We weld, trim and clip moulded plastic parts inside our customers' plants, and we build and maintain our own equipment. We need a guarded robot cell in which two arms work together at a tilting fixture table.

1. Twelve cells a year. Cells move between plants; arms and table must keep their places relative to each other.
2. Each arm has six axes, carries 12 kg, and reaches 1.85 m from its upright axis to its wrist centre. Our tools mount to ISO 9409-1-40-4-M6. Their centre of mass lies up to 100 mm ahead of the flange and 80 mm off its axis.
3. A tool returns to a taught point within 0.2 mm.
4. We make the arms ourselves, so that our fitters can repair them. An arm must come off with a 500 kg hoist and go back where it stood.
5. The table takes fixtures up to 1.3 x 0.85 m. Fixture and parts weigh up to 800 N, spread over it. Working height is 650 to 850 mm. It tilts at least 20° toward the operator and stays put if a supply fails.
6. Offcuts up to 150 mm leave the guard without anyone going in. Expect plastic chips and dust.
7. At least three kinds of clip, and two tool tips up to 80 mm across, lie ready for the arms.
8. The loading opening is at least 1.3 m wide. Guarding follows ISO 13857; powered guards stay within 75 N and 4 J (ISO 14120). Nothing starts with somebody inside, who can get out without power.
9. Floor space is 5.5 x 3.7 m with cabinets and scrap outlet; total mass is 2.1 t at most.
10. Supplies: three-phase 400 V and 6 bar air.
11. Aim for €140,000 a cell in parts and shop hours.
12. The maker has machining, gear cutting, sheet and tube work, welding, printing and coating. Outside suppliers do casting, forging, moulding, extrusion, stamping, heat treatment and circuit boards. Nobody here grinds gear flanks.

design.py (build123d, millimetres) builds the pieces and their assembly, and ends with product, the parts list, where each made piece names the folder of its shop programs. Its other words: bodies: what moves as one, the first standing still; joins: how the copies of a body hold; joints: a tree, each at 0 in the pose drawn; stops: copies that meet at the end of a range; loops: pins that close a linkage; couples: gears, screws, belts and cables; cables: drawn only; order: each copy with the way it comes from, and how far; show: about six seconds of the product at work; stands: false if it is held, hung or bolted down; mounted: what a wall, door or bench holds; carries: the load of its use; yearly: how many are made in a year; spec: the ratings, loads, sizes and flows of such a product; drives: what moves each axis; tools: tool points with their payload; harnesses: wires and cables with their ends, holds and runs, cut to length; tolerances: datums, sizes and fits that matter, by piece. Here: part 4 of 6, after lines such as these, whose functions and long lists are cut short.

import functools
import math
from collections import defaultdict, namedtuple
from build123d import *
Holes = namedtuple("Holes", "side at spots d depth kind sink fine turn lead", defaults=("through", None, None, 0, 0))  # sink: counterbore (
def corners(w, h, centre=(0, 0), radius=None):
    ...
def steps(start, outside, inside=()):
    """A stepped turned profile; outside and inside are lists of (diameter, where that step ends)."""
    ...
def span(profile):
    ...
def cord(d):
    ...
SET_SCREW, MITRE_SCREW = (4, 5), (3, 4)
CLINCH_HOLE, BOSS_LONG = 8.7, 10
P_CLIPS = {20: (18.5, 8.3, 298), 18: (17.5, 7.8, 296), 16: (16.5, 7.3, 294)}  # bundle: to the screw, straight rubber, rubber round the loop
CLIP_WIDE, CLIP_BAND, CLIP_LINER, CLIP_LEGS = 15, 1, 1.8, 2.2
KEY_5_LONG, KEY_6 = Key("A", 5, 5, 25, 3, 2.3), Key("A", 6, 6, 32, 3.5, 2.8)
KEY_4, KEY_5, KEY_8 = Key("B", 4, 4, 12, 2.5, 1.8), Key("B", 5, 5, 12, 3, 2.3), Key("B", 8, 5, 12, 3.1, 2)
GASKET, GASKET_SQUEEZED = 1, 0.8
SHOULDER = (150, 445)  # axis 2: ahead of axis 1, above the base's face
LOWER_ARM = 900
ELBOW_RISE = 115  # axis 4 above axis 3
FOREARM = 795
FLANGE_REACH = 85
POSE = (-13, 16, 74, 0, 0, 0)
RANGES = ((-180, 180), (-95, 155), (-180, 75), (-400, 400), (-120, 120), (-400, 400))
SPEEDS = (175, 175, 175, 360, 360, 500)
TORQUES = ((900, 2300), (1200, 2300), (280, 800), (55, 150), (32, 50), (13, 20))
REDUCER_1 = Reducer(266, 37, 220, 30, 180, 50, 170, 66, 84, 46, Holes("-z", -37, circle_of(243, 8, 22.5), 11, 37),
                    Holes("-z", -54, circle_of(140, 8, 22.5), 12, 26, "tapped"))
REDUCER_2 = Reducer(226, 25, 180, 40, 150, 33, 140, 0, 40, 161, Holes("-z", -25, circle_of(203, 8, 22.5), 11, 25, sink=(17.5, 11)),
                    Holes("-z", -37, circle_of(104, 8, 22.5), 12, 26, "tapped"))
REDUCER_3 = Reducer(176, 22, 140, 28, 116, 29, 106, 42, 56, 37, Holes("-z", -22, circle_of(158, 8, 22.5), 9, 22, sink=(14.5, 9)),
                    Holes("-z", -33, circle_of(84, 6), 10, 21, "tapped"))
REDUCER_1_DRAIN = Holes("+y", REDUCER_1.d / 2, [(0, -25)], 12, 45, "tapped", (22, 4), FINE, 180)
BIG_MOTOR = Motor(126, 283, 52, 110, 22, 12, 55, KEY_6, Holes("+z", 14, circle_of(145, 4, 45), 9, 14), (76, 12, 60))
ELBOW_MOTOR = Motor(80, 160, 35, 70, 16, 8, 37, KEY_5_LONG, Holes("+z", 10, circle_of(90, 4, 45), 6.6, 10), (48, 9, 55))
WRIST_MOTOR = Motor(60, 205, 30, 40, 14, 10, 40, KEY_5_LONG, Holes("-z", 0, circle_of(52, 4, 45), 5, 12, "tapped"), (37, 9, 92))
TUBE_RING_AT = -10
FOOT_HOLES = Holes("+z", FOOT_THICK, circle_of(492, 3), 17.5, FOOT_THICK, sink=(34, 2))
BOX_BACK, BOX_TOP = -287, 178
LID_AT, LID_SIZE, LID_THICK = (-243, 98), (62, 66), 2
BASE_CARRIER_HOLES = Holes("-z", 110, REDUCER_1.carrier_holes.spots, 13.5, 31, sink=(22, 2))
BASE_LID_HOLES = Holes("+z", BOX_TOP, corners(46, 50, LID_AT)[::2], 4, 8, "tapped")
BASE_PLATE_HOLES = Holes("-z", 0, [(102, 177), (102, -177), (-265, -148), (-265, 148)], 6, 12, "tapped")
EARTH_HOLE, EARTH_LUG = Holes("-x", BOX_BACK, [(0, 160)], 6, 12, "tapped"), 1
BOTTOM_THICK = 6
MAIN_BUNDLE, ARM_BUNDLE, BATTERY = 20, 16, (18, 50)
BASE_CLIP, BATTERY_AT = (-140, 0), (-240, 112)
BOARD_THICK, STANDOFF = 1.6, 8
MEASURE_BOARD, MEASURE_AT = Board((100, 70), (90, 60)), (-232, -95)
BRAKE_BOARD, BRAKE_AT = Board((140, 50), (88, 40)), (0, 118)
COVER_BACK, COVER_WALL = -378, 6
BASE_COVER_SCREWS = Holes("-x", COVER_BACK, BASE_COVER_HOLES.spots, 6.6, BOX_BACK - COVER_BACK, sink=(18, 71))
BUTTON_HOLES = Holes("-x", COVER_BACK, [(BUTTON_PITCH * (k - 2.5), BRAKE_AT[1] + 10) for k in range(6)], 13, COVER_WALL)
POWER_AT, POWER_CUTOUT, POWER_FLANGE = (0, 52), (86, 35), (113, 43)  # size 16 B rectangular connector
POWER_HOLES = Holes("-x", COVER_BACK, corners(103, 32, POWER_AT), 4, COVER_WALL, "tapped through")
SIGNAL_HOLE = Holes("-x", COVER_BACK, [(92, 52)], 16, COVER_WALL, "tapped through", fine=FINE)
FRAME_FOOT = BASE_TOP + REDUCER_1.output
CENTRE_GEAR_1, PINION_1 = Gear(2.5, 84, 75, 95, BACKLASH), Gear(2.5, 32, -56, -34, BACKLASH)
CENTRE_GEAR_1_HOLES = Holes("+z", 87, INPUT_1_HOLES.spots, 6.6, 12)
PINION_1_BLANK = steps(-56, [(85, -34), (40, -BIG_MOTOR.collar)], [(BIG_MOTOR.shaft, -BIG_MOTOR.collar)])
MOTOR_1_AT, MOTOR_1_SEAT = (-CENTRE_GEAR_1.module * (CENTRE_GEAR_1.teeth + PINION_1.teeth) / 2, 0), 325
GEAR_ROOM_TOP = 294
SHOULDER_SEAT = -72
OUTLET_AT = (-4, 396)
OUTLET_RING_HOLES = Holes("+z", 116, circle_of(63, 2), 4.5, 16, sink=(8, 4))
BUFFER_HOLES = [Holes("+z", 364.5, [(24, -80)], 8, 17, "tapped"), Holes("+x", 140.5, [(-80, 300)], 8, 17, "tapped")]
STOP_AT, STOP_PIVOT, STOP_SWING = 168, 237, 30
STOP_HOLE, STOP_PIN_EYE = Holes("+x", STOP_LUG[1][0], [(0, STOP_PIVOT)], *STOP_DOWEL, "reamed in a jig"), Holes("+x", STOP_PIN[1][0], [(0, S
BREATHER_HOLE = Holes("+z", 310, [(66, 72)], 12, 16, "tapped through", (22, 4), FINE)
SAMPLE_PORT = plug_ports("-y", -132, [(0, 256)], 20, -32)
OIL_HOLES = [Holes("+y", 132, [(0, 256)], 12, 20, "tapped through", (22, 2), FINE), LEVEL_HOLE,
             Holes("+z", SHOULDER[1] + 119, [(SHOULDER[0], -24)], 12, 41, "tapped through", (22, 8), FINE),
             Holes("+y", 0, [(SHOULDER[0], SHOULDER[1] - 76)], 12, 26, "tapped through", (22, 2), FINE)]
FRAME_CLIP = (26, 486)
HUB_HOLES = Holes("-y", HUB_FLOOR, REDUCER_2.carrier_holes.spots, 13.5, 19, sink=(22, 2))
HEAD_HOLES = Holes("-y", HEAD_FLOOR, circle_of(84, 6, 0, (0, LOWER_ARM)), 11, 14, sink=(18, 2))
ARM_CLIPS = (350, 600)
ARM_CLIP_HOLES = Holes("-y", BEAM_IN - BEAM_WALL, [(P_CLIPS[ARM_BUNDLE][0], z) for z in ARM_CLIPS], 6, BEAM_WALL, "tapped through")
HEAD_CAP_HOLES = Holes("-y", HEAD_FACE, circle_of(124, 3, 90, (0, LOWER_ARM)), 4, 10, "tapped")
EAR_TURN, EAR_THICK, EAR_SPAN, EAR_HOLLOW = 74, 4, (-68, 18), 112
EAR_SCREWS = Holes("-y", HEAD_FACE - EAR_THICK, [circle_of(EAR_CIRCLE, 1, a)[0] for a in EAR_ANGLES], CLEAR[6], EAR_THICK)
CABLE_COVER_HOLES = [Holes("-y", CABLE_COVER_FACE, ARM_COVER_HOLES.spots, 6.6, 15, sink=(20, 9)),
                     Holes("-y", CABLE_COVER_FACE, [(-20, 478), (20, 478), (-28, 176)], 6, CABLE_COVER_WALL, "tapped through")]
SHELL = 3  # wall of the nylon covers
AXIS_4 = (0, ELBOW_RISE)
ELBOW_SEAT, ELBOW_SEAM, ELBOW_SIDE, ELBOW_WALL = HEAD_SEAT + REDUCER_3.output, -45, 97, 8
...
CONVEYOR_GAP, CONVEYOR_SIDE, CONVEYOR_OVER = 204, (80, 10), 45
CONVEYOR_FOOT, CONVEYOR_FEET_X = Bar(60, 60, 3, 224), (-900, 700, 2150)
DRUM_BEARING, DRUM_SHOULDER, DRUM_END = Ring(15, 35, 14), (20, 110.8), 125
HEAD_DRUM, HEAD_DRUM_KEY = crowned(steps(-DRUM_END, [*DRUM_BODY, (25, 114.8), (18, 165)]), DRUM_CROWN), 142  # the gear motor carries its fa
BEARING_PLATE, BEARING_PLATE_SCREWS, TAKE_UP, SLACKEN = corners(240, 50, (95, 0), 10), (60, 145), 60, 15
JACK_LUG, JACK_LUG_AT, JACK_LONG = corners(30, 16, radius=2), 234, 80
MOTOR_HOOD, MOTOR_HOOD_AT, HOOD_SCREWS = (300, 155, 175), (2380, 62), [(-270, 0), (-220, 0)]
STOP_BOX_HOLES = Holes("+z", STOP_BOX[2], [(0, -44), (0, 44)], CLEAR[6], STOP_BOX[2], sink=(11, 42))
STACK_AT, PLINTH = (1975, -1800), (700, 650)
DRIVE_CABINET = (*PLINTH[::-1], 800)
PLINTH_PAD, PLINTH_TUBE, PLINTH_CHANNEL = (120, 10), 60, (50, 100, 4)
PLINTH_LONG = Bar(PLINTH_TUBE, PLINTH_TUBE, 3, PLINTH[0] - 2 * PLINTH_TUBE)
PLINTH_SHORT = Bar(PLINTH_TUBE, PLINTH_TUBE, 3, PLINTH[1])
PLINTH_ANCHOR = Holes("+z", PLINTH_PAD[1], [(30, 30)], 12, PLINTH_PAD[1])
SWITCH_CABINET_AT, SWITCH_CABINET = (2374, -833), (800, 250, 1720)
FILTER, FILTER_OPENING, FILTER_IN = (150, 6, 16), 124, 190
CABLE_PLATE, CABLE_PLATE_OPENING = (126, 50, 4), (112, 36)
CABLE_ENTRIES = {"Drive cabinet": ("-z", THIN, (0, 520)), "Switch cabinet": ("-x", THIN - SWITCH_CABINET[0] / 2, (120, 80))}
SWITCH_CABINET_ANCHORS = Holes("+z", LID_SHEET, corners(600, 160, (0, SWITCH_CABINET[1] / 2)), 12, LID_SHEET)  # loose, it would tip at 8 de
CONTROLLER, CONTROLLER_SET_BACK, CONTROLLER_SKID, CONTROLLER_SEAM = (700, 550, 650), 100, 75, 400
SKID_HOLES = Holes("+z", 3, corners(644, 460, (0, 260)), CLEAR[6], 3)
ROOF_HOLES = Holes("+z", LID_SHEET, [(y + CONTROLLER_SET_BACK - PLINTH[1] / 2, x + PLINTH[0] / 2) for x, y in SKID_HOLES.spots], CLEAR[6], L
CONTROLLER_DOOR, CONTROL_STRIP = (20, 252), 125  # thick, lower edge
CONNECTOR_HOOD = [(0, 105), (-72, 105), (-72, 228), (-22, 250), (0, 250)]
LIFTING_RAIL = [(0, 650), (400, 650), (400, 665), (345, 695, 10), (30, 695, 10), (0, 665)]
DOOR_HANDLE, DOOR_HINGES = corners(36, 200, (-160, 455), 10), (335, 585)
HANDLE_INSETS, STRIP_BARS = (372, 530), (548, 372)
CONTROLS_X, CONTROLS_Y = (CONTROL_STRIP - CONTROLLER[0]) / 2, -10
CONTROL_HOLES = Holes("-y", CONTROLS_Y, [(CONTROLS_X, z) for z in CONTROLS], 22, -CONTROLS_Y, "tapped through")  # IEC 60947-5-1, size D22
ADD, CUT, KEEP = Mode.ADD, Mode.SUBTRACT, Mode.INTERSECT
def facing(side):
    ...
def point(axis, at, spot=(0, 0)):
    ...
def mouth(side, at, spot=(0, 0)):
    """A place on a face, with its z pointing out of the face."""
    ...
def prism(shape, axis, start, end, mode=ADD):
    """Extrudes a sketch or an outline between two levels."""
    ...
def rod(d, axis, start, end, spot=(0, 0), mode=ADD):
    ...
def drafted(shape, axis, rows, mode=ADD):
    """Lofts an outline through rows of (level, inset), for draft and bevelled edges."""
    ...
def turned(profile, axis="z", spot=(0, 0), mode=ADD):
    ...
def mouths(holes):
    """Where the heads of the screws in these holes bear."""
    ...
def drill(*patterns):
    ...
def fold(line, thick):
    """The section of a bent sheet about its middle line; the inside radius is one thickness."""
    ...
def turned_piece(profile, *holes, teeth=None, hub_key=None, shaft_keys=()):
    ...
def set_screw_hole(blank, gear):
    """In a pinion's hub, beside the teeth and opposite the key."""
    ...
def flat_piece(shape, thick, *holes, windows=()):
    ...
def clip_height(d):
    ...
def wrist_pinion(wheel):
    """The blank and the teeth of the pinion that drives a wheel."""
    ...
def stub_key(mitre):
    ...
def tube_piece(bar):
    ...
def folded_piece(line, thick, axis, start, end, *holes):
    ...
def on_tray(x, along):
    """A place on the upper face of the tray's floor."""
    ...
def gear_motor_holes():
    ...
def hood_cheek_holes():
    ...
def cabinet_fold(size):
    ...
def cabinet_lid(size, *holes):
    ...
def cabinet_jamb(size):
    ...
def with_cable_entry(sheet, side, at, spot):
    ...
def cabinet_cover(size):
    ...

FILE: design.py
def snap_in(wide, high, proud, opening, radius, deep):
    """A front that lies on the cover, a body through the opening, and a barb behind it."""
    drafted(corners(wide, high, radius=6), "z", [(THIN, 0), (THIN + proud, 1.5)])
    prism(corners(*opening, radius=radius), "z", 0, THIN)
    drafted(corners(*opening, radius=radius), "z", [(0, -0.5), (-deep, 1)])


def make_filter():
    wide, proud, deep = FILTER
    with BuildPart() as louvre:
        snap_in(wide, wide, proud, (FILTER_OPENING, FILTER_OPENING), 2, deep)
        for k in range(-3, 4):
            prism(corners(FILTER_OPENING - 10, 9, (0, 16 * k)), "z", -deep, THIN + proud, CUT)
    return louvre.part


def make_cable_plate():
    with BuildPart() as plate:
        snap_in(*CABLE_PLATE, CABLE_PLATE_OPENING, 4, CABLE_PLATE[2])
        drill(Holes("+z", THIN + CABLE_PLATE[2], [(17 * (k - 2.5), v) for k in range(6) for v in (-8, 8)], 12, 2 * CABLE_PLATE[2]))
    return plate.part


def make_drive_cabinet_shell():
    return folded_piece(cabinet_fold(DRIVE_CABINET)[1:], THIN, "z", 0, DRIVE_CABINET[2])


def make_drive_cabinet_back():
    _, deep, high = DRIVE_CABINET
    return flat_piece(corners(deep - 2 * THIN, high, (deep / 2, high / 2), 1), THIN)


def make_drive_cabinet_floor():
    return with_cable_entry(cabinet_lid(DRIVE_CABINET), *CABLE_ENTRIES["Drive cabinet"])


def make_drive_cabinet_roof():
    return cabinet_lid(DRIVE_CABINET, ROOF_HOLES)


def make_drive_cabinet_jamb():
    return cabinet_jamb(DRIVE_CABINET)


def make_drive_cabinet_cover():
    return cabinet_cover(DRIVE_CABINET)


def make_switch_cabinet_shell():
    return with_cable_entry(folded_piece(cabinet_fold(SWITCH_CABINET), THIN, "z", 0, SWITCH_CABINET[2]), *CABLE_ENTRIES["Switch cabinet"])


def make_switch_cabinet_floor():
    return cabinet_lid(SWITCH_CABINET, SWITCH_CABINET_ANCHORS)


def make_switch_cabinet_roof():
    return cabinet_lid(SWITCH_CABINET)


def make_switch_cabinet_jamb():
    return cabinet_jamb(SWITCH_CABINET)


def make_switch_cabinet_cover():
    return cabinet_cover(SWITCH_CABINET)


def make_plinth_pad():
    return flat_piece(corners(PLINTH_PAD[0], PLINTH_PAD[0], radius=4), PLINTH_PAD[1], PLINTH_ANCHOR)


def make_plinth_rail():
    return tube_piece(PLINTH_LONG)


def make_plinth_side():
    return tube_piece(PLINTH_SHORT)


def plinth_channel_fold():
    wide, high, thick = PLINTH_CHANNEL
    return [(-wide, thick / 2), (-thick / 2, thick / 2), (-thick / 2, high - thick / 2), (-wide, high - thick / 2)]


def make_plinth_channel():
    return folded_piece(plinth_channel_fold(), PLINTH_CHANNEL[2], "y", -PLINTH[1] / 2, PLINTH[1] / 2)


def make_controller():
    wide, deep, high = CONTROLLER
    half, (door, sill) = wide / 2, CONTROLLER_DOOR
    with BuildPart() as case:
        drafted(corners(wide, high - CONTROLLER_SKID, (0, (high + CONTROLLER_SKID) / 2)), "y",
                [(0, 0), (CONTROLLER_SEAM - 2, 0), (CONTROLLER_SEAM, 2), (CONTROLLER_SEAM + 2, 0), (deep, 0)])
        drafted([(CONTROL_STRIP + 2 - half, sill), (half, sill), (half, high), (CONTROL_STRIP + 2 - half, high)], "y", [(0, 2), (-2, 0), (2 - door, 0), (-door, 2)])
        prism(CONNECTOR_HOOD, "x", -half, half)
    return case.part


def make_controller_trim():
    """Skids, lifting rails, control strip, handle and hinges."""
    (wide, deep, high), (door, sill) = CONTROLLER, CONTROLLER_DOOR
    strip = corners(CONTROL_STRIP, high - sill, (CONTROLS_X, (high + sill) / 2), 6)
    with BuildPart() as trim:
        for side in (-1, 1):
            edge, web, lip = (side * (wide / 2 - inward) for inward in (0, 1.5, 50))
            prism(fold([(lip, 1.5), (web, 1.5), (web, CONTROLLER_SKID - 1.5), (lip, CONTROLLER_SKID - 1.5)], 3), "y", 0, deep)
            prism(LIFTING_RAIL, "x", edge, edge - side * 4)
            prism(corners(40, CONTROLLER_SEAM, (edge - side * 20, CONTROLLER_SEAM / 2)), "z", high, high + 4)
        for fork, eye in ((95, 60), (deep - 95, CONTROLLER_SEAM - 60)):
            prism(corners(85, 40, (fork, 34), 8), "x", -wide, wide, CUT)
            rod(24, "x", -wide, wide, (eye, high + 24), CUT)
        drafted(strip, "y", [(0, 0), (-door, 0), (-door - 6, 4)])
        drafted(strip, "y", [(-door - 6, 16), (CONTROLS_Y, 22)], CUT)
        drafted(DOOR_HANDLE, "y", [(-door, 0), (-door - 10, 1), (-door - 14, 5)])
        for z in HANDLE_INSETS:
            prism(corners(22, 24, (sum(p[0] for p in DOOR_HANDLE) / 4, z), 3), "y", -door - 14, -door - 11, CUT)
        for z in STRIP_BARS:
            prism(corners(CONTROL_STRIP - 30, 4, (CONTROLS_X, z)), "y", CONTROLS_Y - 5, CONTROLS_Y)
        for z in DOOR_HINGES:
            prism(corners(14, 70, (-door / 2, z), 3), "x", wide / 2, wide / 2 + 12)
        drill(CONTROL_HOLES, SKID_HOLES)
    return trim.part


def panel_device(*head):
    """A threaded shank for the control strip, with the steps of a round head."""
    return steps(1 - CONTROL_HOLES.depth, [(CONTROL_HOLES.d, 0), *head])


def make_main_switch():
    with BuildPart() as switch:
        turned(panel_device((36, 12)))
        drafted(corners(44, 12, radius=3), "z", [(12, 0), (30, 2)])
    return switch.part


def make_emergency_stop():
    with BuildPart() as button:
        turned(panel_device((60, 2), (40, 23), (48, 44)))
        fillet(button.edges().sort_by(Axis.Z)[-1], 8)
    return button.part


def make_panel_button():
    return turned_piece(panel_device((32, 18), (24, 28)))


def make_mode_switch():
    with BuildPart() as switch:
        turned(panel_device((30, 10), (16, 14)))
        prism(corners(22, 22, (0, 24), 8), "x", -1.5, 1.5)
    return switch.part


def make_pendant_socket():
    with BuildPart() as socket:
        turned(panel_device())
        drafted(corners(66, 44, radius=8), "z", [(0, 0), (34, 0), (40, 5)])
        for x in (-11, 11):
            prism(corners(2, 50, (x, 0)), "z", 4, 40, CUT)
    return socket.part

# ================================================================ placing, joining and order of assembly
PLACES, BODIES = defaultdict(list), defaultdict(list, cell=[])
JOINS, JOINTS, COUPLES, LOOPS, DRIVES, STOPS, TOOLS, HARNESSES, CABLES, MOUNTED = ([] for _ in range(10))
FASTENERS, EARTHS = {}, {}
HERE = Location()


def xyz(frame, *spot):
    return [round(v, 4) for v in (frame * Pos(*spot)).position] if spot else [round(v, 4) for v in frame.position]


def heading(frame, way="+z", length=1):
    way = facing(way) if isinstance(way, str) else Vector(way)
    return [round(v, 8) for v in (frame * Pos(way * length)).position - frame.position]


def put(name, body, *places):
    """Places copies of a piece on a body, and gives their names."""
    names = [f"{name}-{len(PLACES[name]) + k + 1}" for k in range(len(places))]
    PLACES[name] += places
    BODIES[body] += names
    return names


def latest(name):
    return f"{name}-{len(PLACES[name])}"


def fit(names, frame=HERE, side="+z", travel=60, **joins):
    """A step of the order; press=, weld= or glue= names what each copy is joined to."""
    for kind, others in joins.items():
        JOINS.extend([names[k % len(names)], others[k % len(others)], kind] for k in range(max(len(names), len(others))))
    return {"put": names, "from": heading(frame, side), "travel": travel}


def fit_along(names, frame, *moves):
    return {"put": names, "path": [heading(frame, side, length) for side, length in moves]}


def aside(name, stages, frame=HERE, side="+z", travel=100):
    """Steps that build a group on the bench, and the step that brings it in."""
    return [{"group": name, "steps": stages}, fit(["@" + name], frame, side, travel)]


def screws(body, places, d, length, standard="ISO4762", sunk=0):
    name = f"{'Cap' if standard == 'ISO4762' else 'Button'} screw M{d}x{length}"
    FASTENERS[name] = {"bought": f"{standard} M{d}x{length}", "finish": "blackened steel"}
    return fit(put(name, body, *places), places[0], "+z", length + sunk + 2)


def bolt(body, frame, holes, d, length, standard="ISO4762"):
    return screws(body, [frame * place for place in mouths(holes)], d, length, standard, holes.sink[1] if holes.sink else 0)


def bearing(name, place, inner_body, outer_body):
    return put(f"{name} inner ring", inner_body, place) + put(f"{name} outer ring", outer_body, place)


def pressed(rings, shaft, housing):
    JOINS.extend([[rings[0], shaft[0], "press"], [rings[1], housing[0], "press"]])
    return rings


def hinge(name, parent, child, frame, **more):
    JOINTS.append({"name": name, "type": "hinge", "on": parent, "moves": child, "at": xyz(frame), "axis": heading(frame), **more})


def geared(follower, parent, frame, driver, ratio, between, **more):
    hinge(follower, parent, follower, frame)
    COUPLES.append({"follows": follower, "drive": driver, "ratio": ratio, "between": between, **more})


def keyed(wheel, parent, frame, shaft, key):
    hinge(wheel, parent, wheel, frame)
    LOOPS.insert(0, {"between": [wheel, shaft], "at": xyz(key, 0, 0, 2.5), "axis": heading(key, "-x")})


def bedded_key(key, body, place, holder):
    """A key of the wrist, set in retaining compound."""
    name = put(f"Key {key.width}", body, place)
    JOINS.append([*name, *holder, "glue"])
    return name


def key_place(shaft, key, d, at):
    return shaft * Pos(d / 2 - key.sunk, 0, at) * Rot(0, 90, 0)


def in_mesh(wheel_teeth, pinion_teeth, direction, wheel_turn=0.0):
    """How far a pinion is turned so that a gap faces the wheel's tooth."""
    return direction + 180 + 180 / pinion_teeth + (direction - wheel_turn) * wheel_teeth / pinion_teeth


def set_screw(body, pinion_place, blank, gear):
    place = pinion_place * mouth("-x", -min(blank)[0] - SET_SCREW[1], set_screw_hole(blank, gear).spots[0])
    return fit(put("Set screw", body, place), place, travel=max(blank)[0] - min(blank)[0] + 1)


def mitre_screw(body, mitre_place, size):
    place = mitre_place * mouth("-x", -size.bore / 2 - MITRE_SCREW[1], (0, size.screw))
    return fit(put("Mitre screw", body, place), place, travel=25)


def screwed_in(name, body, frame, holes):
    """Plugs or buffers in their own threads."""
    places = [frame * place for place in mouths(holes)]
    return fit(put(name, body, *places), places[0], travel=20)


def o_ring(body, place, d, in_groove=False):
    """In the gland at a seat's mouth, or stretched into a groove."""
    name = f"O-ring {d}"
    FASTENERS[name] = {"bought": f"ORING {d}x{cord(d)}", "material": "rubber NBR", "finish": "black rubber"}
    return fit(put(name, body, place * Pos(0, 0, 0 if in_groove else -0.375 * cord(d))), place, travel=130 if in_groove else 20)


def clip(body, place, d, length=10):
    """A P-clip and its screw: the steps, and the hold for the harness."""
    name = put(f"Clip liner {d}", body, place) + put(f"Clip band {d}", body, place)
    hold = {"by": name[0], "at": xyz(place, 0, 0, clip_height(d)), "along": heading(place, "+y")}
    return [fit(name, place, "+z", 30), screws(body, [place * Pos(P_CLIPS[d][0], 0, CLIP_LEGS)], 6, length, "ISO7380")], hold

class Arm:

    def __init__(self, name, base):
        self.name, self.base, self.holds, self.motors = name, base, {}, {}
        self.cover = base * Pos(-GASKET_SQUEEZED, 0)
        self.frame = base * Rot(0, 0, POSE[0])
        self.lower = self.frame * Pos(point("y", 0, SHOULDER)) * Rot(0, POSE[1], 0)
        self.housing = self.lower * Pos(0, 0, LOWER_ARM) * Rot(0, POSE[2], 0)
        self.tube = self.housing * mouth("+x", 0, AXIS_4)
        self.wrist = self.housing * Pos(FOREARM, 0, ELBOW_RISE)
        self.links = ["cell"] + [self.own(link) for link in ("turning frame", "lower arm", "arm housing", "forearm", "wrist", "flange")]
        self.axes = [None] + [self.own(f"axis {k}") for k in range(1, 7)]
        places = [self.frame * Pos(0, 0, FRAME_FOOT), self.lower * mouth("+y", SHOULDER_SEAT), self.housing * mouth("+y", ELBOW_SEAT),
                  self.tube * Pos(0, 0, TUBE_BEARINGS_AT[1]), self.wrist * mouth("+y", 0), self.wrist * mouth("+x", NOSE_FACE)]
        for k, place in enumerate(places):
            held = {"after": dict.fromkeys(self.axes[1:k + 1] + self.axes[k + 2:], 0)} if k > 2 else {}  # the other motors make up for the wrist's coupling
            hinge(self.axes[k + 1], self.links[k], self.links[k + 1], place, range=[end - POSE[k] for end in RANGES[k]], **held)

    def own(self, word):
        return f"{self.name} {word}"

    def motor(self, axis, name, size, body, place, rotor_place, **more):
        rated, peak = TORQUES[axis - 1]
        pair = put(name, body, place) + put(f"{name} rotor", self.own(f"rotor {axis}"), rotor_place)
        DRIVES.append({"joint": self.axes[axis], "by": pair, "rated": rated, "peak": peak, "speed": SPEEDS[axis - 1], "brake": True, **more})
        self.motors[axis] = (pair[0], size, place)
        return pair

    def cable_tube(self, name, body, place, size):
        stages = [fit(put(name, body, place)), o_ring(body, place * Pos(0, 0, TUBE_RING_AT), round(size.bore - 2 * cord(size.bore)), in_groove=True)]
        return aside(self.own(name.lower()), stages, place, "-z", 170)

    def axis_1(self):
        frame, link, gear = self.frame, self.links[1], self.own("centre gear 1")
        seat, fixed = frame * Pos(0, 0, FRAME_FOOT), self.base * Pos(0, 0, FRAME_FOOT)
        casting, case, hub = put("Turning frame", link, frame), put("Base reducer case", link, seat), put("Base reducer input", gear, seat)
        wheel = put("Base centre gear", gear, seat)
        flange = frame * mouth("+z", MOTOR_1_SEAT, MOTOR_1_AT)
        shaft = flange * Rot(0, 0, in_mesh(CENTRE_GEAR_1.teeth, PINION_1.teeth, 180))
        motor = self.motor(1, "Main motor", BIG_MOTOR, link, flange, shaft)
        pinion = put("Base pinion", self.own("rotor 1"), shaft)
        geared(gear, link, seat, self.axes[1], -REDUCER_1.ratio, hub + (carrier := put("Base reducer carrier", "cell", fixed)), unit=True)
        geared(self.own("rotor 1"), link, flange, gear, -CENTRE_GEAR_1.teeth / PINION_1.teeth, pinion + wheel)
        outlet = frame * mouth("+y", 0, OUTLET_AT)
        stop, foot = self.own("stop pin"), put("Base", "cell", self.base)
        pin = put("Stop pin", stop, frame * Pos(STOP_AT, 0))
        hinge(stop, link, stop, frame * mouth("+x", STOP_AT, STOP_HOLE.spots[0]), range=[-STOP_SWING, STOP_SWING], holds_by="load")
        STOPS.extend({"joint": stop, "at": at, "between": pin + casting} for at in (-STOP_SWING, STOP_SWING))
        return [fit(casting), fit(put("Base seal", link, frame * Pos(0, 0, GEAR_ROOM_TOP + 8.5) * Rot(180, 0, 0)), frame, "-z", 130, press=casting),
                o_ring(link, seat * mouth("-z", 0), REDUCER_1.spigot), o_ring(link, flange, BIG_MOTOR.spigot),
                *aside(self.own("reducer 1"), [fit(case + carrier + hub), fit(wheel), bolt(gear, seat, CENTRE_GEAR_1_HOLES, 6, 25),
                                               *self.cable_tube("Base cable tube", "cell", fixed, REDUCER_1)], frame, "-z", 130),
                bolt(link, seat, REDUCER_1.case_holes, 10, 55),
                fit(pin, frame, "-z"), fit(put("Stop dowel", link, frame * mouth("-x", STOP_HOLE.at, STOP_HOLE.spots[0])), frame, "+x", press=casting),
                fit(foot, frame, "-z"), bolt("cell", self.base, BASE_CARRIER_HOLES, 12, 50),
                *aside(self.own("motor 1"), [fit(motor), fit(pinion, flange, "-z"), set_screw(self.own("rotor 1"), shaft, PINION_1_BLANK, PINION_1)], flange),
                bolt(link, flange, BIG_MOTOR.holes, 8, 30),
                fit(ring := put("Hose outlet", link, outlet), outlet), bolt(link, outlet, OUTLET_RING_HOLES, 4, 20), fit(put("Outlet cap", link, outlet), outlet, press=ring),
                *[screwed_in("Oil plug", link, frame, hole) for hole in OIL_HOLES], screwed_in("Oil plug", link, seat, REDUCER_1_DRAIN),
                screwed_in("Breather", link, frame, BREATHER_HOLE), screwed_in("Taper plug", link, frame, SAMPLE_PORT[0]),
                *[screwed_in("Shoulder buffer", link, frame, hole) for hole in BUFFER_HOLES], fit(put("Well gland", link, frame), travel=120, press=casting)]

    def axis_2(self):
        frame, link, arm, rotor = self.frame, self.links[1], self.links[2], self.own("rotor 2")
        seat, flange = frame * mouth("+y", SHOULDER_SEAT, SHOULDER), frame * mouth("+y", 0, SHOULDER) * Rot(0, 0, 180)
        carrier = put("Shoulder reducer carrier", arm, self.lower * mouth("+y", SHOULDER_SEAT))
        gear = put("Shoulder reducer input", rotor, seat * Rot(0, 0, 180))
        geared(rotor, link, flange, self.axes[2], REDUCER_2.ratio, gear + carrier, unit=True)
        stages, self.holds["frame"] = clip(link, frame * mouth("+y", 0, FRAME_CLIP), MAIN_BUNDLE)
        stages += [o_ring(link, seat * mouth("-z", 0), REDUCER_2.spigot), o_ring(link, flange, BIG_MOTOR.spigot),
                   fit(put("Shoulder reducer case", link, seat) + carrier + gear, seat, "-z", 80), bolt(link, seat, REDUCER_2.case_holes, 10, 30),
                   fit(self.motor(2, "Main motor", BIG_MOTOR, link, flange, flange), flange, travel=70), bolt(link, flange, BIG_MOTOR.holes, 8, 30),
                   fit(casting := put("Lower arm", arm, self.lower), seat, "-z"), bolt(arm, self.lower, HUB_HOLES, 12, 40),
                   fit(put("Entry guard", arm, self.lower), self.lower, "+y", 20, snap=casting)]
        for name, z in zip(("arm low", "arm high"), ARM_CLIPS):
            more, self.holds[name] = clip(arm, self.lower * mouth("-y", ARM_CLIP_HOLES.at, (0, z)), ARM_BUNDLE)
            stages += more
        return stages

    def axis_3(self):
        housing, link, gear = self.housing, self.links[3], self.own("centre gear 3")
        seat, fixed = housing * mouth("+y", ELBOW_SEAT), self.lower * mouth("+y", ELBOW_SEAT, (0, LOWER_ARM))
        casting, carrier, hub = put("Arm housing", link, housing), put("Elbow reducer carrier", self.links[2], fixed), put("Elbow reducer input", gear, seat)
        wheel = put("Elbow centre gear", gear, seat)
        flange = housing * mouth("+y", MOTOR_3_SEAT, MOTOR_3_AT)
        shaft = flange * Rot(0, 0, in_mesh(CENTRE_GEAR_3.teeth, PINION_3.teeth, 90))
        motor = self.motor(3, "Elbow motor", ELBOW_MOTOR, link, flange * Rot(0, 0, 180), shaft)
        pinion = put("Elbow pinion", self.own("rotor 3"), shaft)
        geared(gear, link, seat, self.axes[3], -REDUCER_3.ratio, hub + carrier, unit=True)
        geared(self.own("rotor 3"), link, flange, gear, -CENTRE_GEAR_3.teeth / PINION_3.teeth, pinion + wheel)
        bracket = housing * Rot(0, 0, HARNESS_BRACKET_SKEW) * Pos(HARNESS_BRACKET_AT, 0)
        clipped, self.holds["housing"] = clip(link, bracket * Pos(*ELBOW_CLIP) * Rot(0, 0, 180), ARM_BUNDLE)
        clipped = [*aside(self.own("harness bracket"), clinched("Harness bracket", bracket, ELBOW_CLIP_NUT, link), bracket, "-x", 40),
                   bolt(link, bracket, HARNESS_BRACKET_HOLES, 6, 16), *clipped]
        diamond, dowel = (housing * mouth("+x", PLATE_BACK - sunk, at) for at, sunk in zip(CASE_DOWELS, (DIAMOND_SUNK, DOWEL_SUNK)))
        between = Vector(DOWEL_AT) - Vector(DIAMOND_AT)
        dowels = put("Dowel", link, dowel) + put("Diamond pin", link, diamond * Rot(0, 0, math.degrees(math.atan2(between.Y, between.X))))
        return [fit(casting), fit(put("Elbow seal", link, housing * mouth("-y", SEAL_3_AT)), housing, "-y", 80, press=casting),
                o_ring(link, seat * mouth("-z", 0), REDUCER_3.spigot), o_ring(link, flange, ELBOW_MOTOR.spigot),
                *aside(self.own("reducer 3"), [fit(put("Elbow reducer case", link, seat) + carrier + hub), fit(wheel, seat), bolt(gear, seat, CENTRE_GEAR_3_HOLES, 4, 16),
                                               *self.cable_tube("Elbow cable tube", self.links[2], fixed, REDUCER_3)], seat, "-z"),
                bolt(link, seat, REDUCER_3.case_holes, 8, 30), screwed_in("Taper plug", link, housing, ELBOW_PORTS[0]), *clipped,
                *aside(self.own("motor 3"), [fit(motor), fit(pinion, flange, "-z"), set_screw(self.own("rotor 3"), shaft, PINION_3_BLANK, PINION_3)], flange),
                bolt(link, flange, ELBOW_MOTOR.holes, 6, 20),
                fit(dowels, housing, "+x", 20, press=casting)]

    def cross_shafts(self):
        """The wrist's shafts, each turned so that its teeth are in mesh; axis 5's on the left, axis 6's on the right."""
        places, turn = {}, in_mesh(SIDE_WHEEL.teeth, SIDE_PINION.teeth, 180)
        for axis, side, mitre in ((5, "+y", CROSS_MITRE), (6, "-y", SMALL_MITRE)):
            places[f"cross {axis}"] = self.wrist * mouth(side, 0, CROSS_AXIS) * Rot(0, 0, turn)
            places[f"turn {axis}"] = turn - 180 / mitre.teeth - 180 * (side == "+y")
        return places

    def forearm(self):
        housing, tube, link, fore, phase = self.housing, self.tube, self.links[3], self.links[4], self.cross_shafts()
        case, pipe, wheel_4 = put("Gear case", link, housing), put("Forearm tube", fore, tube), put("Tube wheel", fore, tube)
        rear, front = (pressed(bearing("Tube bearing", tube * Pos(0, 0, at), fore, link), pipe, case) for at in TUBE_BEARINGS_AT)
        outer, inner = self.own("outer shaft"), self.own("inner shaft")
        at_5, at_6 = (tube * Rot(0, 0, phase[f"turn {axis}"]) for axis in (5, 6))
        apex = Pos(0, 0, FOREARM + CROSS_AXIS[0]) * Rot(180, 0, 0)
        shaft_5, shaft_6, snout = put("Outer shaft", outer, at_5), put("Inner shaft", inner, at_6), put("Bearing snout", fore, tube)
        self.mitres = {5: put("Shaft mitre", outer, at_5 * apex), 6: put("Small mitre", inner, at_6 * apex)}
        keys_5 = [key_place(at_5, KEY_8, SHAFT_MITRE.bore, at) for at in OUTER_SHAFT_KEYS]
        keys_6 = [key_place(at_6, KEY_4, SMALL_MITRE.bore, at) for at in INNER_SHAFT_KEYS]
        wheel_5, wheel_6 = put("Outer shaft wheel", self.own("wheel 5"), at_5), put("Inner shaft wheel", self.own("wheel 6"), at_6)
        keyed(self.own("wheel 5"), link, tube * Pos(0, 0, OUTER_SHAFT_KEYS[0]), outer, keys_5[0])
        keyed(self.own("wheel 6"), link, tube * Pos(0, 0, INNER_SHAFT_KEYS[0]), inner, keys_6[0])
        start, end = span(OUTER_SHAFT)
        shafts = [fit(shaft_5), fit(put("Shaft bush", outer, tube * Pos(0, 0, start)), tube, "-z", press=shaft_5),
                  fit(put("Steady bush", outer, tube), tube, press=shaft_5),
                  fit(put("Shaft bush", outer, tube * mouth("-z", end)), tube, press=shaft_5), fit(snout, tube, travel=90),
                  fit(pressed(bearing("Snout bearing", tube * Pos(0, 0, SNOUT_BEARING_AT), outer, fore), shaft_5, snout), tube),
                  fit(put("Circlip 47", fore, tube * Pos(0, 0, SNOUT_BEARING_AT + BEARING_6005.width + 0.05)), tube, snap=snout),
                  fit_along(bedded_key(KEY_8, outer, keys_5[1], shaft_5), at_5, ("+x", 4), ("+z", 40)), fit(self.mitres[5], tube), mitre_screw(outer, at_5 * apex, SHAFT_MITRE),
                  *aside(self.own("inner shaft set"), [fit(shaft_6), fit(bedded_key(KEY_4, inner, keys_6[1], shaft_6), at_6, "+x", 10), fit(self.mitres[6], tube),
                                                       mitre_screw(inner, at_6 * apex, SMALL_MITRE)], tube, travel=640)]
        floating = bearing("Shaft bearing", tube * Pos(0, 0, WHEEL_4.start), outer, fore)
        JOINS.append([floating[0], shaft_5[0], "press"])
        # Each wrist motor comes off its gearhead from under the elbow cover; the two are drawn as one piece
        plate = [fit(put("Motor plate", link, housing)), bolt(link, housing, PLATE_MOTOR_HOLES, 5, 16)]
        trains = [(4, "Tube", WHEEL_4, wheel_4, self.axes[4], 0, {}),
                  (5, "Outer shaft", WHEEL_5, wheel_5, self.own("wheel 5"), phase["turn 5"], {"with": self.axes[4]}),
                  (6, "Inner shaft", WHEEL_6, wheel_6, self.own("wheel 6"), phase["turn 6"], {"with": self.axes[4]})]
        for (axis, piece, gear, wheel, driver, turn, more), at, clocked in zip(trains, WRIST_MOTORS_AT, WRIST_MOTOR_TURNS):
            blank, small = wrist_pinion(gear)
            turn = in_mesh(gear.teeth, small.teeth, math.degrees(math.atan2(at[1] - ELBOW_RISE, at[0])), turn)
            flange, rotor = housing * mouth("-x", PLATE_BACK, at), self.own(f"rotor {axis}")
            motor = self.motor(axis, "Wrist motor", WRIST_MOTOR, link, flange * Rot(0, 0, clocked), flange * Rot(0, 0, -turn), **more)
            pinion = put(f"{piece} pinion", rotor, shaft := housing * mouth("+x", 0, at) * Rot(0, 0, turn))
            geared(rotor, link, housing * mouth("+x", PLATE_BACK, at), driver, -gear.teeth / small.teeth, pinion + wheel)
            plate[1:1] = [o_ring(link, flange, WRIST_MOTOR.spigot), fit(motor, flange)]
            if axis == 4:
                plate += aside(self.own("tube pinion"), [fit(pinion), fit(put("Pinion journal", rotor, shaft), tube, press=pinion)], tube)
            else:
                plate.append(fit(pinion, tube))
            plate.append(set_screw(rotor, shaft, blank, small))
        dowels = [fit(put("Tube dowel", fore, *[tube * place * Pos(0, 0, -TUBE_DOWEL_SUNK) for place in mouths(holes)]), tube, holes.side, 20, press=pipe)
                  for holes in TUBE_DOWEL_HOLES]
        return [fit(case), fit(put("Needle bearing", link, housing * mouth("+x", NEEDLE_SEAT.at, NEEDLE_SEAT.spot)), tube, "-z", 80, press=case),
                screwed_in("Taper plug", link, housing, CASE_PORTS[0]), fit(rear, tube, "-z", 80), fit(front, tube),
                fit(put("Tube seal", link, tube * mouth("-z", TUBE_SEAL_AT + TUBE_SEAL.width)), tube, press=case),
                *aside(self.own("tube"), [fit(pipe), *dowels, fit(put("Tube shim", fore, tube), tube, "-z", 130)], tube, travel=150), fit(wheel_4, tube, "-z"), bolt(fore, tube, WHEEL_4_HOLES, 5, 20),
                fit(put("Wrist cone", fore, tube), tube), bolt(fore, tube, CONE_HOLES[0], 6, 25),
                *aside(self.own("shafts"), shafts, tube, travel=560),
                fit(floating, tube, "-z"),
                fit_along(bedded_key(KEY_8, outer, keys_5[0], shaft_5), at_5, ("+x", 8), ("-z", 50)), fit(wheel_5, tube, "-z"),
                fit(put("Circlip 25", outer, at_5 * mouth("-z", WHEEL_5.start - 0.05)), tube, "-z", snap=shaft_5),
                fit_along(bedded_key(KEY_4, inner, keys_6[0], shaft_6), at_6, ("+x", 8), ("-z", 50)), fit(wheel_6, tube, "-z"),
                fit(put("Circlip 12", inner, at_6 * mouth("-z", WHEEL_6.start - 0.05)), tube, "-z", snap=shaft_6),
                *aside(self.own("wrist unit"), self.wrist_unit(), tube),
                *[fit_along([screw], tube, ("-z", 60), (Vector(at).normalized(), 120)) for screw, at in zip(bolt(fore, tube, CONE_HOLES[1], 8, 35)["put"], WRIST_BOLTS)],
                *aside(self.own("wrist motors"), plate, tube, "-z")]

    def wrist_unit(self):
        wrist, (fore, tilt, hand), phase = self.wrist, self.links[4:], self.cross_shafts()
        left, right, nose = wrist * mouth("+y", 0), wrist * mouth("-y", 0), wrist * mouth("+x", 0)
        fork, body = put("Wrist fork", fore, wrist), put("Tilt body", tilt, wrist)
        covers = {5: put("Wrist cover", fore, left), 6: put("Wrist cover", fore, right)}
        roll, idler = self.own("roll wheel"), self.own("idler")
        wheels = {5: put("Tilt wheel", tilt, left), 6: put("Roll wheel", roll, right)}
        trunnion, idler_mitre = put("Trunnion", tilt, right), put("Flange mitre", idler, right)
        flange, flange_mitre, cap = put("Tool flange", hand, nose), put("Flange mitre", hand, nose), put("Nose cap", tilt, nose)
        idler_key = key_place(right, *stub_key(FLANGE_MITRE))
        geared(idler, tilt, right * Pos(0, 0, FLANGE_MITRE.key_at), self.axes[6], -1, idler_mitre + flange_mitre)
        keyed(roll, fore, right * Pos(0, 0, CHEEK_OUT), idler, idler_key)
        TOOLS.append({"on": flange[0], "at": xyz(nose, 0, 0, FLANGE_REACH), "payload_kg": 12})
        inboard, outboard = Pos(0, 0, CHEEK_FLOOR - BEARING_6003.width), Pos(0, 0, CHEEK_OUT - SIDE_COVER_LAND)
        on_wheel, on_trunnion = (pressed(bearing("Tilt bearing", side * Pos(0, 0, CHEEK_FLOOR - TILT_BEARING.width), tilt, fore), hub, fork)
                                 for side, hub in ((left, wheels[5]), (right, trunnion)))
        stages = [fit(fork), fit(body, nose, travel=110),
                  {"group": idler, "steps": [fit(idler_mitre), mitre_screw(idler, right, FLANGE_MITRE)]},
                  fit_along(["@" + idler], right, ("-z", 20), ("+x", 100)),
                  *aside(self.own("trunnion set"), [fit(trunnion), fit(on_trunnion, right, "-z")], right), bolt(tilt, right, TRUNNION_HOLES, 4, 12),
                  *aside(self.own("roll wheel set"), [
                      fit(wheels[6]), fit(pressed(bearing("Wrist bearing", right * outboard, roll, fore), wheels[6], covers[6]), right),
                      fit(bedded_key(KEY_5, idler, idler_key, idler_mitre), idler_key, "+z", 10)], right, travel=110),
                  fit(put("Idler sleeve", roll, right), left, travel=90),
                  *aside(self.own("tilt wheel set"), [
                      fit(wheels[5]), fit(on_wheel, left, "-z"),
                      fit(pressed(bearing("Wrist bearing", left * Pos(0, 0, PILOT_END), roll, tilt), wheels[6], wheels[5]), right)], left),
                  bolt(tilt, left, TILT_WHEEL_HOLES, 4, 25)]
        for axis, pinion_name, mitre_name, size, shaft, driver in ((6, "Roll pinion", "Small mitre", SMALL_MITRE, "inner shaft", roll),
                                                                   (5, "Tilt pinion", "Cross mitre", CROSS_MITRE, "outer shaft", self.axes[5])):
            place, cross = phase[f"cross {axis}"], self.own(f"cross shaft {axis}")
            pinion, mitre = put(pinion_name, cross, place), put(mitre_name, cross, place)
            geared(cross, fore, place * Pos(0, 0, CHEEK_FLOOR), driver, -SIDE_WHEEL.teeth / SIDE_PINION.teeth, pinion + wheels[axis])
            geared(self.own(shaft), fore, self.tube * Pos(0, 0, OUTER_SHAFT_KEYS[1]), cross, 1, self.mitres[axis] + mitre)
            side = left if axis == 5 else right
            stages[1:1] = [{"group": cross + " gear", "steps": [fit(mitre), mitre_screw(cross, place, size)]},
                           fit_along([f"@{cross} gear"], side, ("-z", 24), ("-x", 140))]
            stages += [*aside(cross + " set", [fit(pinion), fit(pressed(bearing("Cross bearing", place * inboard, cross, fore), pinion, fork), place, "-z"),
                                               fit(pressed(bearing("Wrist bearing", place * outboard, cross, fore), pinion, covers[axis]), place),
                                               fit(bedded_key(size.key, cross, key_place(place, *stub_key(size)), pinion), place, "+x", 10)], place),
                       fit(covers[axis], side), bolt(fore, side, SIDE_COVER_HOLES, 4, 12), screwed_in("Taper plug", fore, side, SIDE_COVER_PORT)]
        spindle = [fit(flange), *aside(self.own("nose cap"), [fit(cap), fit(put("Flange seal", tilt, nose * mouth("-z", span(NOSE_CAP)[1] - 0.5)), nose, press=cap)], nose, "-z"),
                   fit(pressed(bearing("Flange bearing", nose * Pos(0, 0, NOSE_FACE - FLANGE_BEARING.width), hand, tilt), flange, body), nose, "-z"),
                   fit(bedded_key(KEY_5, hand, key_place(nose, *stub_key(FLANGE_MITRE)), flange), nose, "+x", 10), fit(flange_mitre, nose, "-z"), mitre_screw(hand, nose, FLANGE_MITRE),
                   fit(put("Circlip 15", hand, nose * mouth("-z", MITRE_TOE - 0.05)), nose, "-z", snap=flange)]
        return [*stages, *aside(self.own("flange spindle"), spindle, nose), bolt(tilt, nose, NOSE_CAP_HOLES, 3, 20)]

    def board(self, name, place, size):
        """A board on four stand-offs; place lies on the face that carries them."""
        posts = [place * Pos(*at) for at in corners(*size.holes)]
        return [fit(put("Standoff", "cell", *posts), place, travel=15), fit(put(name, "cell", place * Pos(0, 0, STANDOFF)), place, travel=90),
                screws("cell", [post * Pos(0, 0, STANDOFF + BOARD_THICK) for post in posts], 3, 6)]

    def covers(self):
        base, lower, housing = self.base, self.lower, self.housing
        cover, lid = self.cover, base * Pos(0, 0, GASKET_SQUEEZED)
        floor, inside = base * Pos(0, 0, -BOTTOM_THICK), cover * mouth("+x", COVER_BACK + COVER_WALL, BRAKE_AT)
        clipped, self.holds["base"] = clip("cell", base * Pos(*BASE_CLIP) * Rot(0, 0, 90), MAIN_BUNDLE, 8)
        strapped, strap = clip("cell", base * Pos(*BATTERY_AT) * Rot(0, 0, -90), BATTERY[0], 8)
        battery = put("Battery", "cell", base * Pos(*BATTERY_AT, clip_height(BATTERY[0])) * Rot(0, 90, 0))
        bottom = [fit(put("Bottom plate", "cell", floor)), *clipped, strapped[0], fit(battery, base, "+x", clamp=[strap["by"]]), strapped[1],
                  *self.board("Measurement board", base * Pos(*MEASURE_AT), MEASURE_BOARD)]
        power, signal = cover * mouth("-x", COVER_BACK, POWER_AT), cover * mouths(SIGNAL_HOLE)[0]
        rear = [fit(put("Base cover", "cell", cover)), *self.board("Brake board", inside, BRAKE_BOARD), fit(put("Power socket", "cell", power), power),
                bolt("cell", cover * Pos(-4, 0, 0), POWER_HOLES, 4, 10), fit(put("Signal socket", "cell", signal), signal),
                fit(put("Button foil", "cell", cover * mouth("-x", COVER_BACK, (0, BUTTON_HOLES.spots[0][1]))), power, glue=[latest("Base cover")])]
        buffer = housing * mouths(ELBOW_BUFFER_HOLE)[0]
        ear = lower * Pos(0, 0, LOWER_ARM) * Rot(0, EAR_TURN, 0)
        return [*aside(self.own("bottom plate"), bottom, base, "-z"), bolt("cell", floor, BASE_PLATE_HOLES, 6, 16, "ISO7380"),
                fit(put("Earth screw", "cell", base * mouths(EARTH_HOLE)[0] * Pos(0, 0, EARTH_LUG)), base, "-x"),
                fit(put("Base gasket", "cell", base * mouth("+x", BOX_BACK - GASKET)), base, "-x"),
                *aside(self.own("base cover"), rear, base, "-x"), bolt("cell", cover, BASE_COVER_SCREWS, 6, 30),
                fit(put("Lid gasket", "cell", base * Pos(0, 0, BOX_TOP)), travel=10),
                fit(put("Battery lid", "cell", lid * Pos(0, 0, BOX_TOP)), travel=10), bolt("cell", lid * Pos(0, 0, LID_THICK), BASE_LID_HOLES, 4, 8, "ISO7380"),
                fit(put("Cable cover", self.links[2], lower), lower, "-y"), bolt(self.links[2], lower, CABLE_COVER_HOLES[0], 6, 16),
                fit(put("Elbow cap", self.links[2], lower), lower, "-y"), bolt(self.links[2], lower * Pos(0, -SHELL, 0), HEAD_CAP_HOLES, 4, 10),
                fit(put("Elbow cover", self.links[3], housing), housing, "+y", 240),
                screws(self.links[3], [housing * mouth("-x", x - 7, (LUG_SCREW_Y, z)) for x, z in COVER_LUGS], 5, 16),
                bolt(self.links[3], housing, BAR_THREAD._replace(at=ELBOW_SIDE), 4, 12),
                fit(put("Elbow buffer", self.links[3], buffer), buffer), screws(self.links[3], [buffer * Pos(0, 0, span(ELBOW_BUFFER)[1])], 12, 60),
                fit(put("Accessory bracket", self.links[3], housing), housing, travel=160),
                bolt(self.links[3], housing * Pos(0, -BRACKET_THICK, 0), ELBOW_BRACKET_HOLES, 8, 16, "ISO7380"),
                fit(put("Hose ear", self.links[2], ear), lower, "-y"), bolt(self.links[2], ear, EAR_SCREWS, 6, 16)]

    def build(self):
        stages = self.axis_1() + self.axis_2()
        upper = [*self.axis_3(), *aside(self.own("forearm unit"), self.forearm(), self.tube, travel=230), bolt(self.links[3], self.housing, CASE_HOLES[0], 8, 60)]
        stages += [*aside(self.own("upper arm"), upper, self.lower, "+y"), bolt(self.links[2], self.lower, HEAD_HOLES, 10, 30), *self.covers()]
        wire_arm(self)
        return [*aside(self.own("arm"), stages), bolt("cell", self.base, FOOT_HOLES, 16, 75)]


def lying(axis, start, spot):
    """The place of a bar that runs along x or y from start; its w lies level."""
    return mouth("+" + axis, start, spot)


def tray_brackets():
    return [Pos(side * (TRAY_HALF + TRAY_SIDE_THICK), *TRAY_BRACKET_AT) * Rot(0, 90 - 90 * side, 0) for side in (-1, 1)]


def nuts_on(heads, grip):
    return put("Nut", "cell", *[head * mouth("-z", -grip) for head in heads])


def clinched(name, place, holes, body="cell"):
    """The steps for a sheet and the nuts that are pressed into it."""
    return [fit(sheet := put(name, body, place)), fit(put("Clinch nut", body, *[place * hole for hole in mouths(holes)]), place, holes.side, 10, press=sheet)]

def earth_point(name, place, on, out, *way_out):
    """A boss, masked from the paint, whose screw holds a ring terminal."""
    boss, screw = put("Weld boss M6", "cell", place), put("Earth screw", "cell", place * Pos(0, 0, BOSS_LONG + EARTH_LUG))
    JOINS.append([*boss, *on, "weld"])
    EARTHS[name] = {"on": screw[0], "by": "ring M6", "at": xyz(place, 0, 0, BOSS_LONG), "out": heading(place, out), "row": heading(place)}
    return [fit_along(piece, place, ("+z", 60), *way_out) for piece in (boss, screw)]


def scanner(back, on):
    """The step that welds a scanner's plate on, and those that fit the scanner; back lies behind the plate's lower edge, and its -y looks out."""
    place = back * Pos(0, -SCANNER_PLATE_THICK, SCANNER_RISE)
    return (fit(put("Scanner plate", "cell", place * mouth("-y", SCANNER_PLATE_THICK)), place, "-y", weld=on),
            [fit(put("Floor scanner", "cell", place), place, "-y"), bolt("cell", place, SCANNER_HOLES, 6, 16)])


def stop_box(place, on):
    return [fit(put("Weld boss M6", "cell", *[place * mouth("-z", 0, spot) for spot in STOP_BOX_HOLES.spots]), place, weld=on),
            fit(put("Stop box", "cell", place), place), bolt("cell", place, STOP_BOX_HOLES, 6, 16)]


def machine_frame():
    low, high = RAIL_TOP - FRAME_TUBE / 2, RAIL_TOP + LEG_LONG + FRAME_TUBE / 2
    rails = put("Base rail", "cell", *[lying("x", -FRAME_HALF, (y, low)) for y in (-RAIL_Y, RAIL_Y)])
    feet = put("Foot plate", "cell", *[Pos(x, side * RAIL_Y) for x in FOOT_PLATES_X for side in (-1, 1)])
    MOUNTED.extend(feet)
    stages, sleeves = [fit(rails), fit(feet, side="-z", weld=rails)], []
    outer, inner = FRAME_TUBE / 2 - FRAME_HALF, PEDESTAL_LONG - FRAME_TUBE / 2 - FRAME_HALF
    brace_foot = FRAME_TUBE - FRAME_HALF + FRAME_TUBE / 2 / math.cos(math.radians(BRACE_ANGLE))
    for end, sides in ((HERE, (-RAIL_Y, RAIL_Y)), (Rot(0, 0, 180), (RAIL_Y, -RAIL_Y))):
        legs = put("Pedestal leg", "cell", *[end * Pos(outer, y, RAIL_TOP) for y in sides])
        braces = put("Brace", "cell", *[end * Pos(brace_foot, y, RAIL_TOP) * Rot(0, BRACE_ANGLE, 0) for y in sides])
        tops = put("Top rail", "cell", *[end * lying("x", -FRAME_HALF, (y, high)) for y in sides])
        lower, upper = (put("Cross rail", "cell", *[end * lying("y", -CROSS_RAIL.length / 2, (x, z)) for x in xs])
                        for xs, z in (((outer, -RAM_RAIL_X), low), ((outer, inner), high)))
        plate = put("Pedestal plate", "cell", end * Pos(-ARM_AT, 0, PEDESTAL_TOP - PEDESTAL_PLATE))
        spots = [end * Pos(x - ARM_AT, y, PEDESTAL_TOP) for x, y in FOOT_HOLES.spots]
        JOINS.extend([a, b, "weld"] for a, b in [*zip(braces, tops), *[(c, rails[1]) for c in lower], *[(c, tops[1]) for c in upper]])
        stages += [fit(lower, weld=rails[:1]), fit(legs, weld=rails), fit(braces, weld=rails), fit(tops, weld=legs), fit(upper, weld=tops[:1]), fit(plate, weld=tops),
                   fit(put("Rail cap", "cell", *[end * mouth("-x", -FRAME_HALF, (y, z)) for z in (low, high) for y in sides]), end, "-x", weld=rails + tops),
                   fit(put("Arm pad", "cell", *spots), weld=plate),
                   fit(put("Ram lug", "cell", end * mouth("+x", -RAM_X - RAM_PIN.grip / 2 - LUG_THICK, (0, RAM_FOOT))), weld=lower[1:])]
        sleeves.append(fit(put("Guide sleeve", "cell", *[spot * Pos(0, 0, ARM_PAD[1]) for spot in spots[1:]])))
    props = put("Tray leg", "cell", *[Pos(side * TRAY_LEG_X, RAIL_Y, RAIL_TOP) for side in (-1, 1)])
    bearer = put("Tray bearer", "cell", lying("x", -TRAY_BEARER.length / 2, (RAIL_Y, RAIL_TOP + TRAY_LEG.length + TRAY_BEARER.h / 2)))
    scanner_plate, scanner_stages = scanner(Pos(PEDESTAL_SCANNER_X, 0, RAIL_TOP) * Rot(0, 0, -90), ["Cross rail-2"])
    return aside("machine frame", [*stages, fit(props, weld=rails[1:]), fit(bearer, weld=props),
                                   fit(put("Tray bracket", "cell", *tray_brackets()), side="-y", weld=["Brace-1", "Brace-3"]), *columns(rails[:1]),
                                   scanner_plate, *earth_point("frame", mouth("+y", FRAME_TUBE / 2 - RAIL_Y, FRAME_EARTH), rails[:1], "-x"), *sleeves, *scanner_stages])


def scrap_tray():
    tray = put("Scrap tray", "cell", HERE)
    sides = put("Tray side", "cell", mouth("+x", -TRAY_HALF - TRAY_SIDE_THICK), mouth("+x", TRAY_HALF))
    stages = [fit(tray), fit(sides, weld=tray), fit(put("Ram collar", "cell", *[on_tray(side * RAM_X, RAM_COLLAR_AT) for side in (-1, 1)]), weld=tray),
              fit(put("Column collar", "cell", *[on_tray(side * COLUMN_AT[0], 0) for side in (-1, 1)]), weld=tray)]
    under = on_tray(0, SHAKER_ALONG) * mouth("-z", -THIN)
    seat = under * Pos(0, 0, TRAY_BEARER.h + SHAKER_PLATE[2])
    stages += [fit(bar := put("Tray bearer", "cell", under * lying("x", -TRAY_BEARER.length / 2, (0, TRAY_BEARER.h / 2))), under, weld=tray),
               fit(put("Shaker plate", "cell", under * Pos(0, 0, TRAY_BEARER.h)), under, weld=bar),
               fit(put("Tray vibrator", "cell", seat), under), bolt("cell", seat, VIBRATOR_HOLES, 6, 16)]
    stages = aside("tray", [*stages, fit(put("Valve box", "cell", mouth("-y", TRAY_FRONT - THIN / 2, VALVE_BOX_AT)), side="-y"),
                            bolt("cell", HERE, VALVE_BOX_HOLES, 6, 10, "ISO7380")], travel=600)
    for bracket in tray_brackets():
        heads = [bracket * place for place in mouths(TRAY_BRACKET_HOLES)]
        stages += [screws("cell", heads, 6, 16, "ISO7380"), fit(nuts_on(heads, TRAY_BRACKET_THICK + TRAY_SIDE_THICK), heads[0], "-z", 15)]
    return stages


def columns(rail):
    stages = []
    for side, out in ((-1, "-x"), (1, "+x")):
        at = Pos(side * COLUMN_AT[0], COLUMN_AT[1])
        foot, column, cap = put("Column foot", "cell", at * Pos(0, 5)), put("Column", "cell", at * Pos(0, 0, COLUMN_FOOT[2])), put("Column cap", "cell", at * Pos(0, 0, COLUMN_TOP - COLUMN_CAP))
        stays = put("Guard stay", "cell", *[at * lying("x", -GUARD_STAY.length / 2, (-(COLUMN.h + GUARD_STAY.w) / 2, z)) for z in GUARD_STAYS_AT])
        seat = mouth(out, side * (TABLE_FRAME[0] / 2 + LUG_THICK + (SWIVEL.width - SWIVEL_RIM) / 2 + (PIVOT_FLOAT if side > 0 else PIVOT_PLAY / 2)), PIVOT) * Rot(0, 0, 90 - 90 * side)
        block, tie = put("Pivot block", "cell", seat), put("Column tie", "cell", at * lying("y", COLUMN.h / 2, (0, RAIL_TOP - FRAME_TUBE / 2)))
        guard = put("Column guard", "cell", at * Pos(0, -(COLUMN.h + THIN) / 2 - GUARD_STAY.w))
        JOINS.append([tie[0], rail[0], "weld"])
        bolts = []
        for way, x in (("-x", -COLUMN.w / 2), ("+x", COLUMN.w / 2)):
            spots = [at * mouth(way, x, (COLUMN_BOLTS_Y, z)) for z in GUARD_STAYS_AT]
            bolts += [fit(put("Weld boss M6", "cell", *spots), side=way, weld=column), screws("cell", [spot * Pos(0, 0, BOSS_LONG) for spot in spots], 6, 8, "ISO7380")]
        MOUNTED.extend(foot)
        stages += aside(f"column {out}", [
            fit(foot), fit(column, weld=foot), fit(cap, weld=column), fit(block, weld=cap), fit(stays, side="-y", weld=column),
            fit(guard, side="-y", weld=stays), fit(tie, side="+y", weld=column), *bolts, fit(put("Pivot bush", "cell", seat), seat, "-z", press=block)])
    return stages


def table():
    z, (half_x, half_y), pad_z = PIVOT[1], TABLE_PADS[-1], TABLE_TOP - TABLE_THICK - TABLE_PAD[1]
    rails = put("Table rail", "table", *[lying("x", -TABLE_RAIL.length / 2, (y, z)) for y in (-half_y, half_y)])
    bars = put("Table cross bar", "table", *[lying("y", -TABLE_CROSS.length / 2, (x, z)) for x in (-half_x, half_x, 0)])
    struts = put("Table strut", "table", *[lying("x", x + TABLE_TUBE[0] / 2, (0, z)) for x in (-half_x, 0)])
    JOINS.extend([a, b, "weld"] for a, b in [*[(bar, rails[1]) for bar in bars], *[(strut, bars[2]) for strut in struts]])
    lug_x, plate = RAM_X + RAM_PIN.grip / 2, Pos(0, 0, TABLE_TOP - TABLE_THICK)
    frame = [fit(rails), fit(bars, weld=rails[:1]), fit(struts, weld=bars[:2]),
             fit(put("Table pad", "table", *[Pos(*at, pad_z) for at in TABLE_PADS]), weld=[under for bar in (bars[0], bars[2], bars[1]) for under in (rails[0], bar, rails[1])]),
             fit(put("Pivot lug", "table", *[mouth("+x", x, PIVOT) for x in (-TABLE_FRAME[0] / 2 - LUG_THICK, TABLE_FRAME[0] / 2)]), side="-z", weld=rails[:1]),
             fit(put("Ram lug", "table", *[Rot(0, 0, turn) * mouth("-x", lug_x + LUG_THICK, (0, RAM_HEAD)) for turn in (180, 0)]), side="-z", weld=bars[:2])]
    hinge("table tilt", "cell", "table", mouth("+x", 0, PIVOT), range=list(TILT_RANGE))
    rams, eyes, pins = [], [], []
    for side, out, inward, name in ((-1, "-x", "+x", "left ram"), (1, "+x", "-x", "right ram")):
        foot, head = Pos(side * RAM_X, 0, RAM_FOOT), Pos(side * RAM_X, 0, RAM_HEAD)
        pair = put("Ram barrel", name, foot) + put("Ram rod", f"{name} rod", foot)
        hinge(name, "cell", name, foot * Rot(0, 90, 0))
        JOINTS.append({"name": f"{name} stroke", "type": "slide", "on": name, "moves": f"{name} rod", "at": xyz(foot, 0, 0, RAM_BODY[1]), "axis": [0, 0, 1], "range": [0, RAM_STROKE]})
        LOOPS.append({"between": [f"{name} rod", "table"], "at": xyz(head), "axis": [1, 0, 0]})
        eyes += [fit(put("Rod nut", f"{name} rod", foot * Pos(0, 0, RAM_SHOULDER))), fit(put("Rod eye", f"{name} rod", head))]
        rams += [fit(pair, travel=600), fit(put("Ram pin", "cell", mouth(inward, side * lug_x, (0, RAM_FOOT))), side=inward), screwed_in("Ram check valve", name, foot, RAM_PORT)]
        pin = mouth(out, side * (TABLE_FRAME[0] / 2 + LUG_THICK), PIVOT)
        if side < 0:
            pins.append(fit(put("Pivot collar", "table", pin * Pos(0, 0, PIVOT_PIN.grip - span(PIVOT_COLLAR)[1])), side=out))
        pins += [fit(put("Pivot pin", "table", pin), side=out),
                 fit(put("Ram pin", "table", mouth(inward, side * lug_x, (0, RAM_HEAD))), side=inward)]
    rams.append(fit(put("Ram sensor", name, *[foot * Pos(RAM_SQUARE / 2 - 2, SENSOR_SLOT_Y, at) for at in RAM_SENSORS_AT]), side="+x", travel=10, snap=pair[:1]))
    DRIVES.append({"joint": "table tilt", "by": pair, "rated": 590, "peak": 820, "speed": 15})
    return [*rams, *scrap_tray(), *eyes, *aside("table frame", frame), *pins,
            fit(put("Fixture plate", "table", plate)), bolt("table", plate, TABLE_HOLES[0], 8, 20)]


def conveyor():
    thick, near, far = CONVEYOR_SIDE[1], BELT_Y - CONVEYOR_GAP / 2, BELT_Y + CONVEYOR_GAP / 2
    sides = put("Conveyor side", "cell", mouth("-y", far + thick, (0, DRUM_Z)), mouth("-y", near, (0, DRUM_Z)))
    feet = put("Conveyor foot", "cell", *[lying("y", near - thick, (x, CONVEYOR_FOOT.h / 2)) for x in CONVEYOR_FEET_X])
    bed = put("Conveyor bed", "cell", Pos(sum(DRUMS_X) / 2, BELT_Y, DRUM_Z + DRUM_D / 2 - 3.5))
    tail, head = (mouth("+y", BELT_Y, (x, DRUM_Z)) for x in DRUMS_X)
    drums = put("Tail drum", "tail drum", tail) + put("Head drum", "head drum", head)
    flange = head * Pos(0, 0, CONVEYOR_GAP / 2 + thick)
    motor = put("Conveyor motor", "cell", flange) + put("Conveyor motor sleeve", "head drum", flange)
    belt = put("Belt", "cell", mouth("+y", BELT_Y, (sum(DRUMS_X) / 2, DRUM_Z)))
    hinge("conveyor", "cell", "head drum", head)
    hinge("tail drum", "cell", "tail drum", tail)
    COUPLES.append({"follows": "tail drum", "drive": "conveyor", "between": drums, "belt": belt[0]})
    DRIVES.append({"joint": "conveyor", "by": motor, "rated": 6, "peak": 15, "speed": 360})
    MOUNTED.extend(feet)
    JOINS.extend([sides[1], foot, "weld"] for foot in feet)
    stages = [fit(sides), fit(feet, side="-z", weld=sides[:1]), fit(bed, weld=sides), fit(motor, side="+y"),
              bolt("cell", flange * Pos(0, 0, -thick), gear_motor_holes(), 6, 20, "ISO7380")]
    journals, bearings = (tail, tail * mouth("-z", 0), head * Rot(0, 180, 0)), []
    for journal, body, drum in zip(journals, ("tail drum", "tail drum", "head drum"), drums[:1] + drums):
        bearings.append(fit(pair := bearing("Drum bearing", journal * Pos(0, 0, DRUM_SHOULDER[1]), body, "cell"), journal))
        JOINS.append([pair[0], drum, "press"])
    stages += [*aside("tail drum set", [fit(drums[:1]), *bearings[:2]], side="-x", travel=80),
               *aside("head drum set", [fit(drums[1:]), bearings[2], fit(put("Key 6", "head drum", key_place(head, KEY_6, 18, HEAD_DRUM_KEY)), head, "+x", 15)], side="-y", travel=290)]
    for journal in journals:
        place = journal * Pos(0, 0, CONVEYOR_GAP / 2 + thick)
        stages += [fit(put("Bearing plate", "cell", place), place),
                   fit(put("Hexagon bolt", "cell", *[place * Pos(x, 0, thick) for x in BEARING_PLATE_SCREWS]), place, travel=25)]
    for drum, side in zip((tail, tail * mouth("-z", 0)), sides):
        jack = drum * mouth("+x", 0, (0, CONVEYOR_GAP / 2 + thick + span(JACK_LUG)[1]))
        stages.insert(3, fit(put("Jack lug", "cell", jack * Pos(0, 0, JACK_LUG_AT)), weld=[side]))
        stages.append(fit(put("Jack screw", "cell", jack * Pos(0, 0, max(BEARING_PLATE)[0] + JACK_LONG)), jack, travel=50))
    x, z = MOTOR_HOOD_AT
    hood = [fit(cheek := put("Hood cheek", "cell", on_side := mouth("-y", far + thick + THIN, (x, z)))),
            fit(top := put("Motor hood", "cell", Pos(x, far + thick, z)), side="+y", weld=cheek),
            fit(put("Hood side", "cell", mouth("-y", far + thick + MOTOR_HOOD[1], (x, z))), side="+y", weld=top)]
    return aside("conveyor", [*stages, *aside("motor hood", hood, travel=150), bolt("cell", on_side, hood_cheek_holes(), 6, 10, "ISO7380"), {"put": belt, "in_place": "threaded"}])
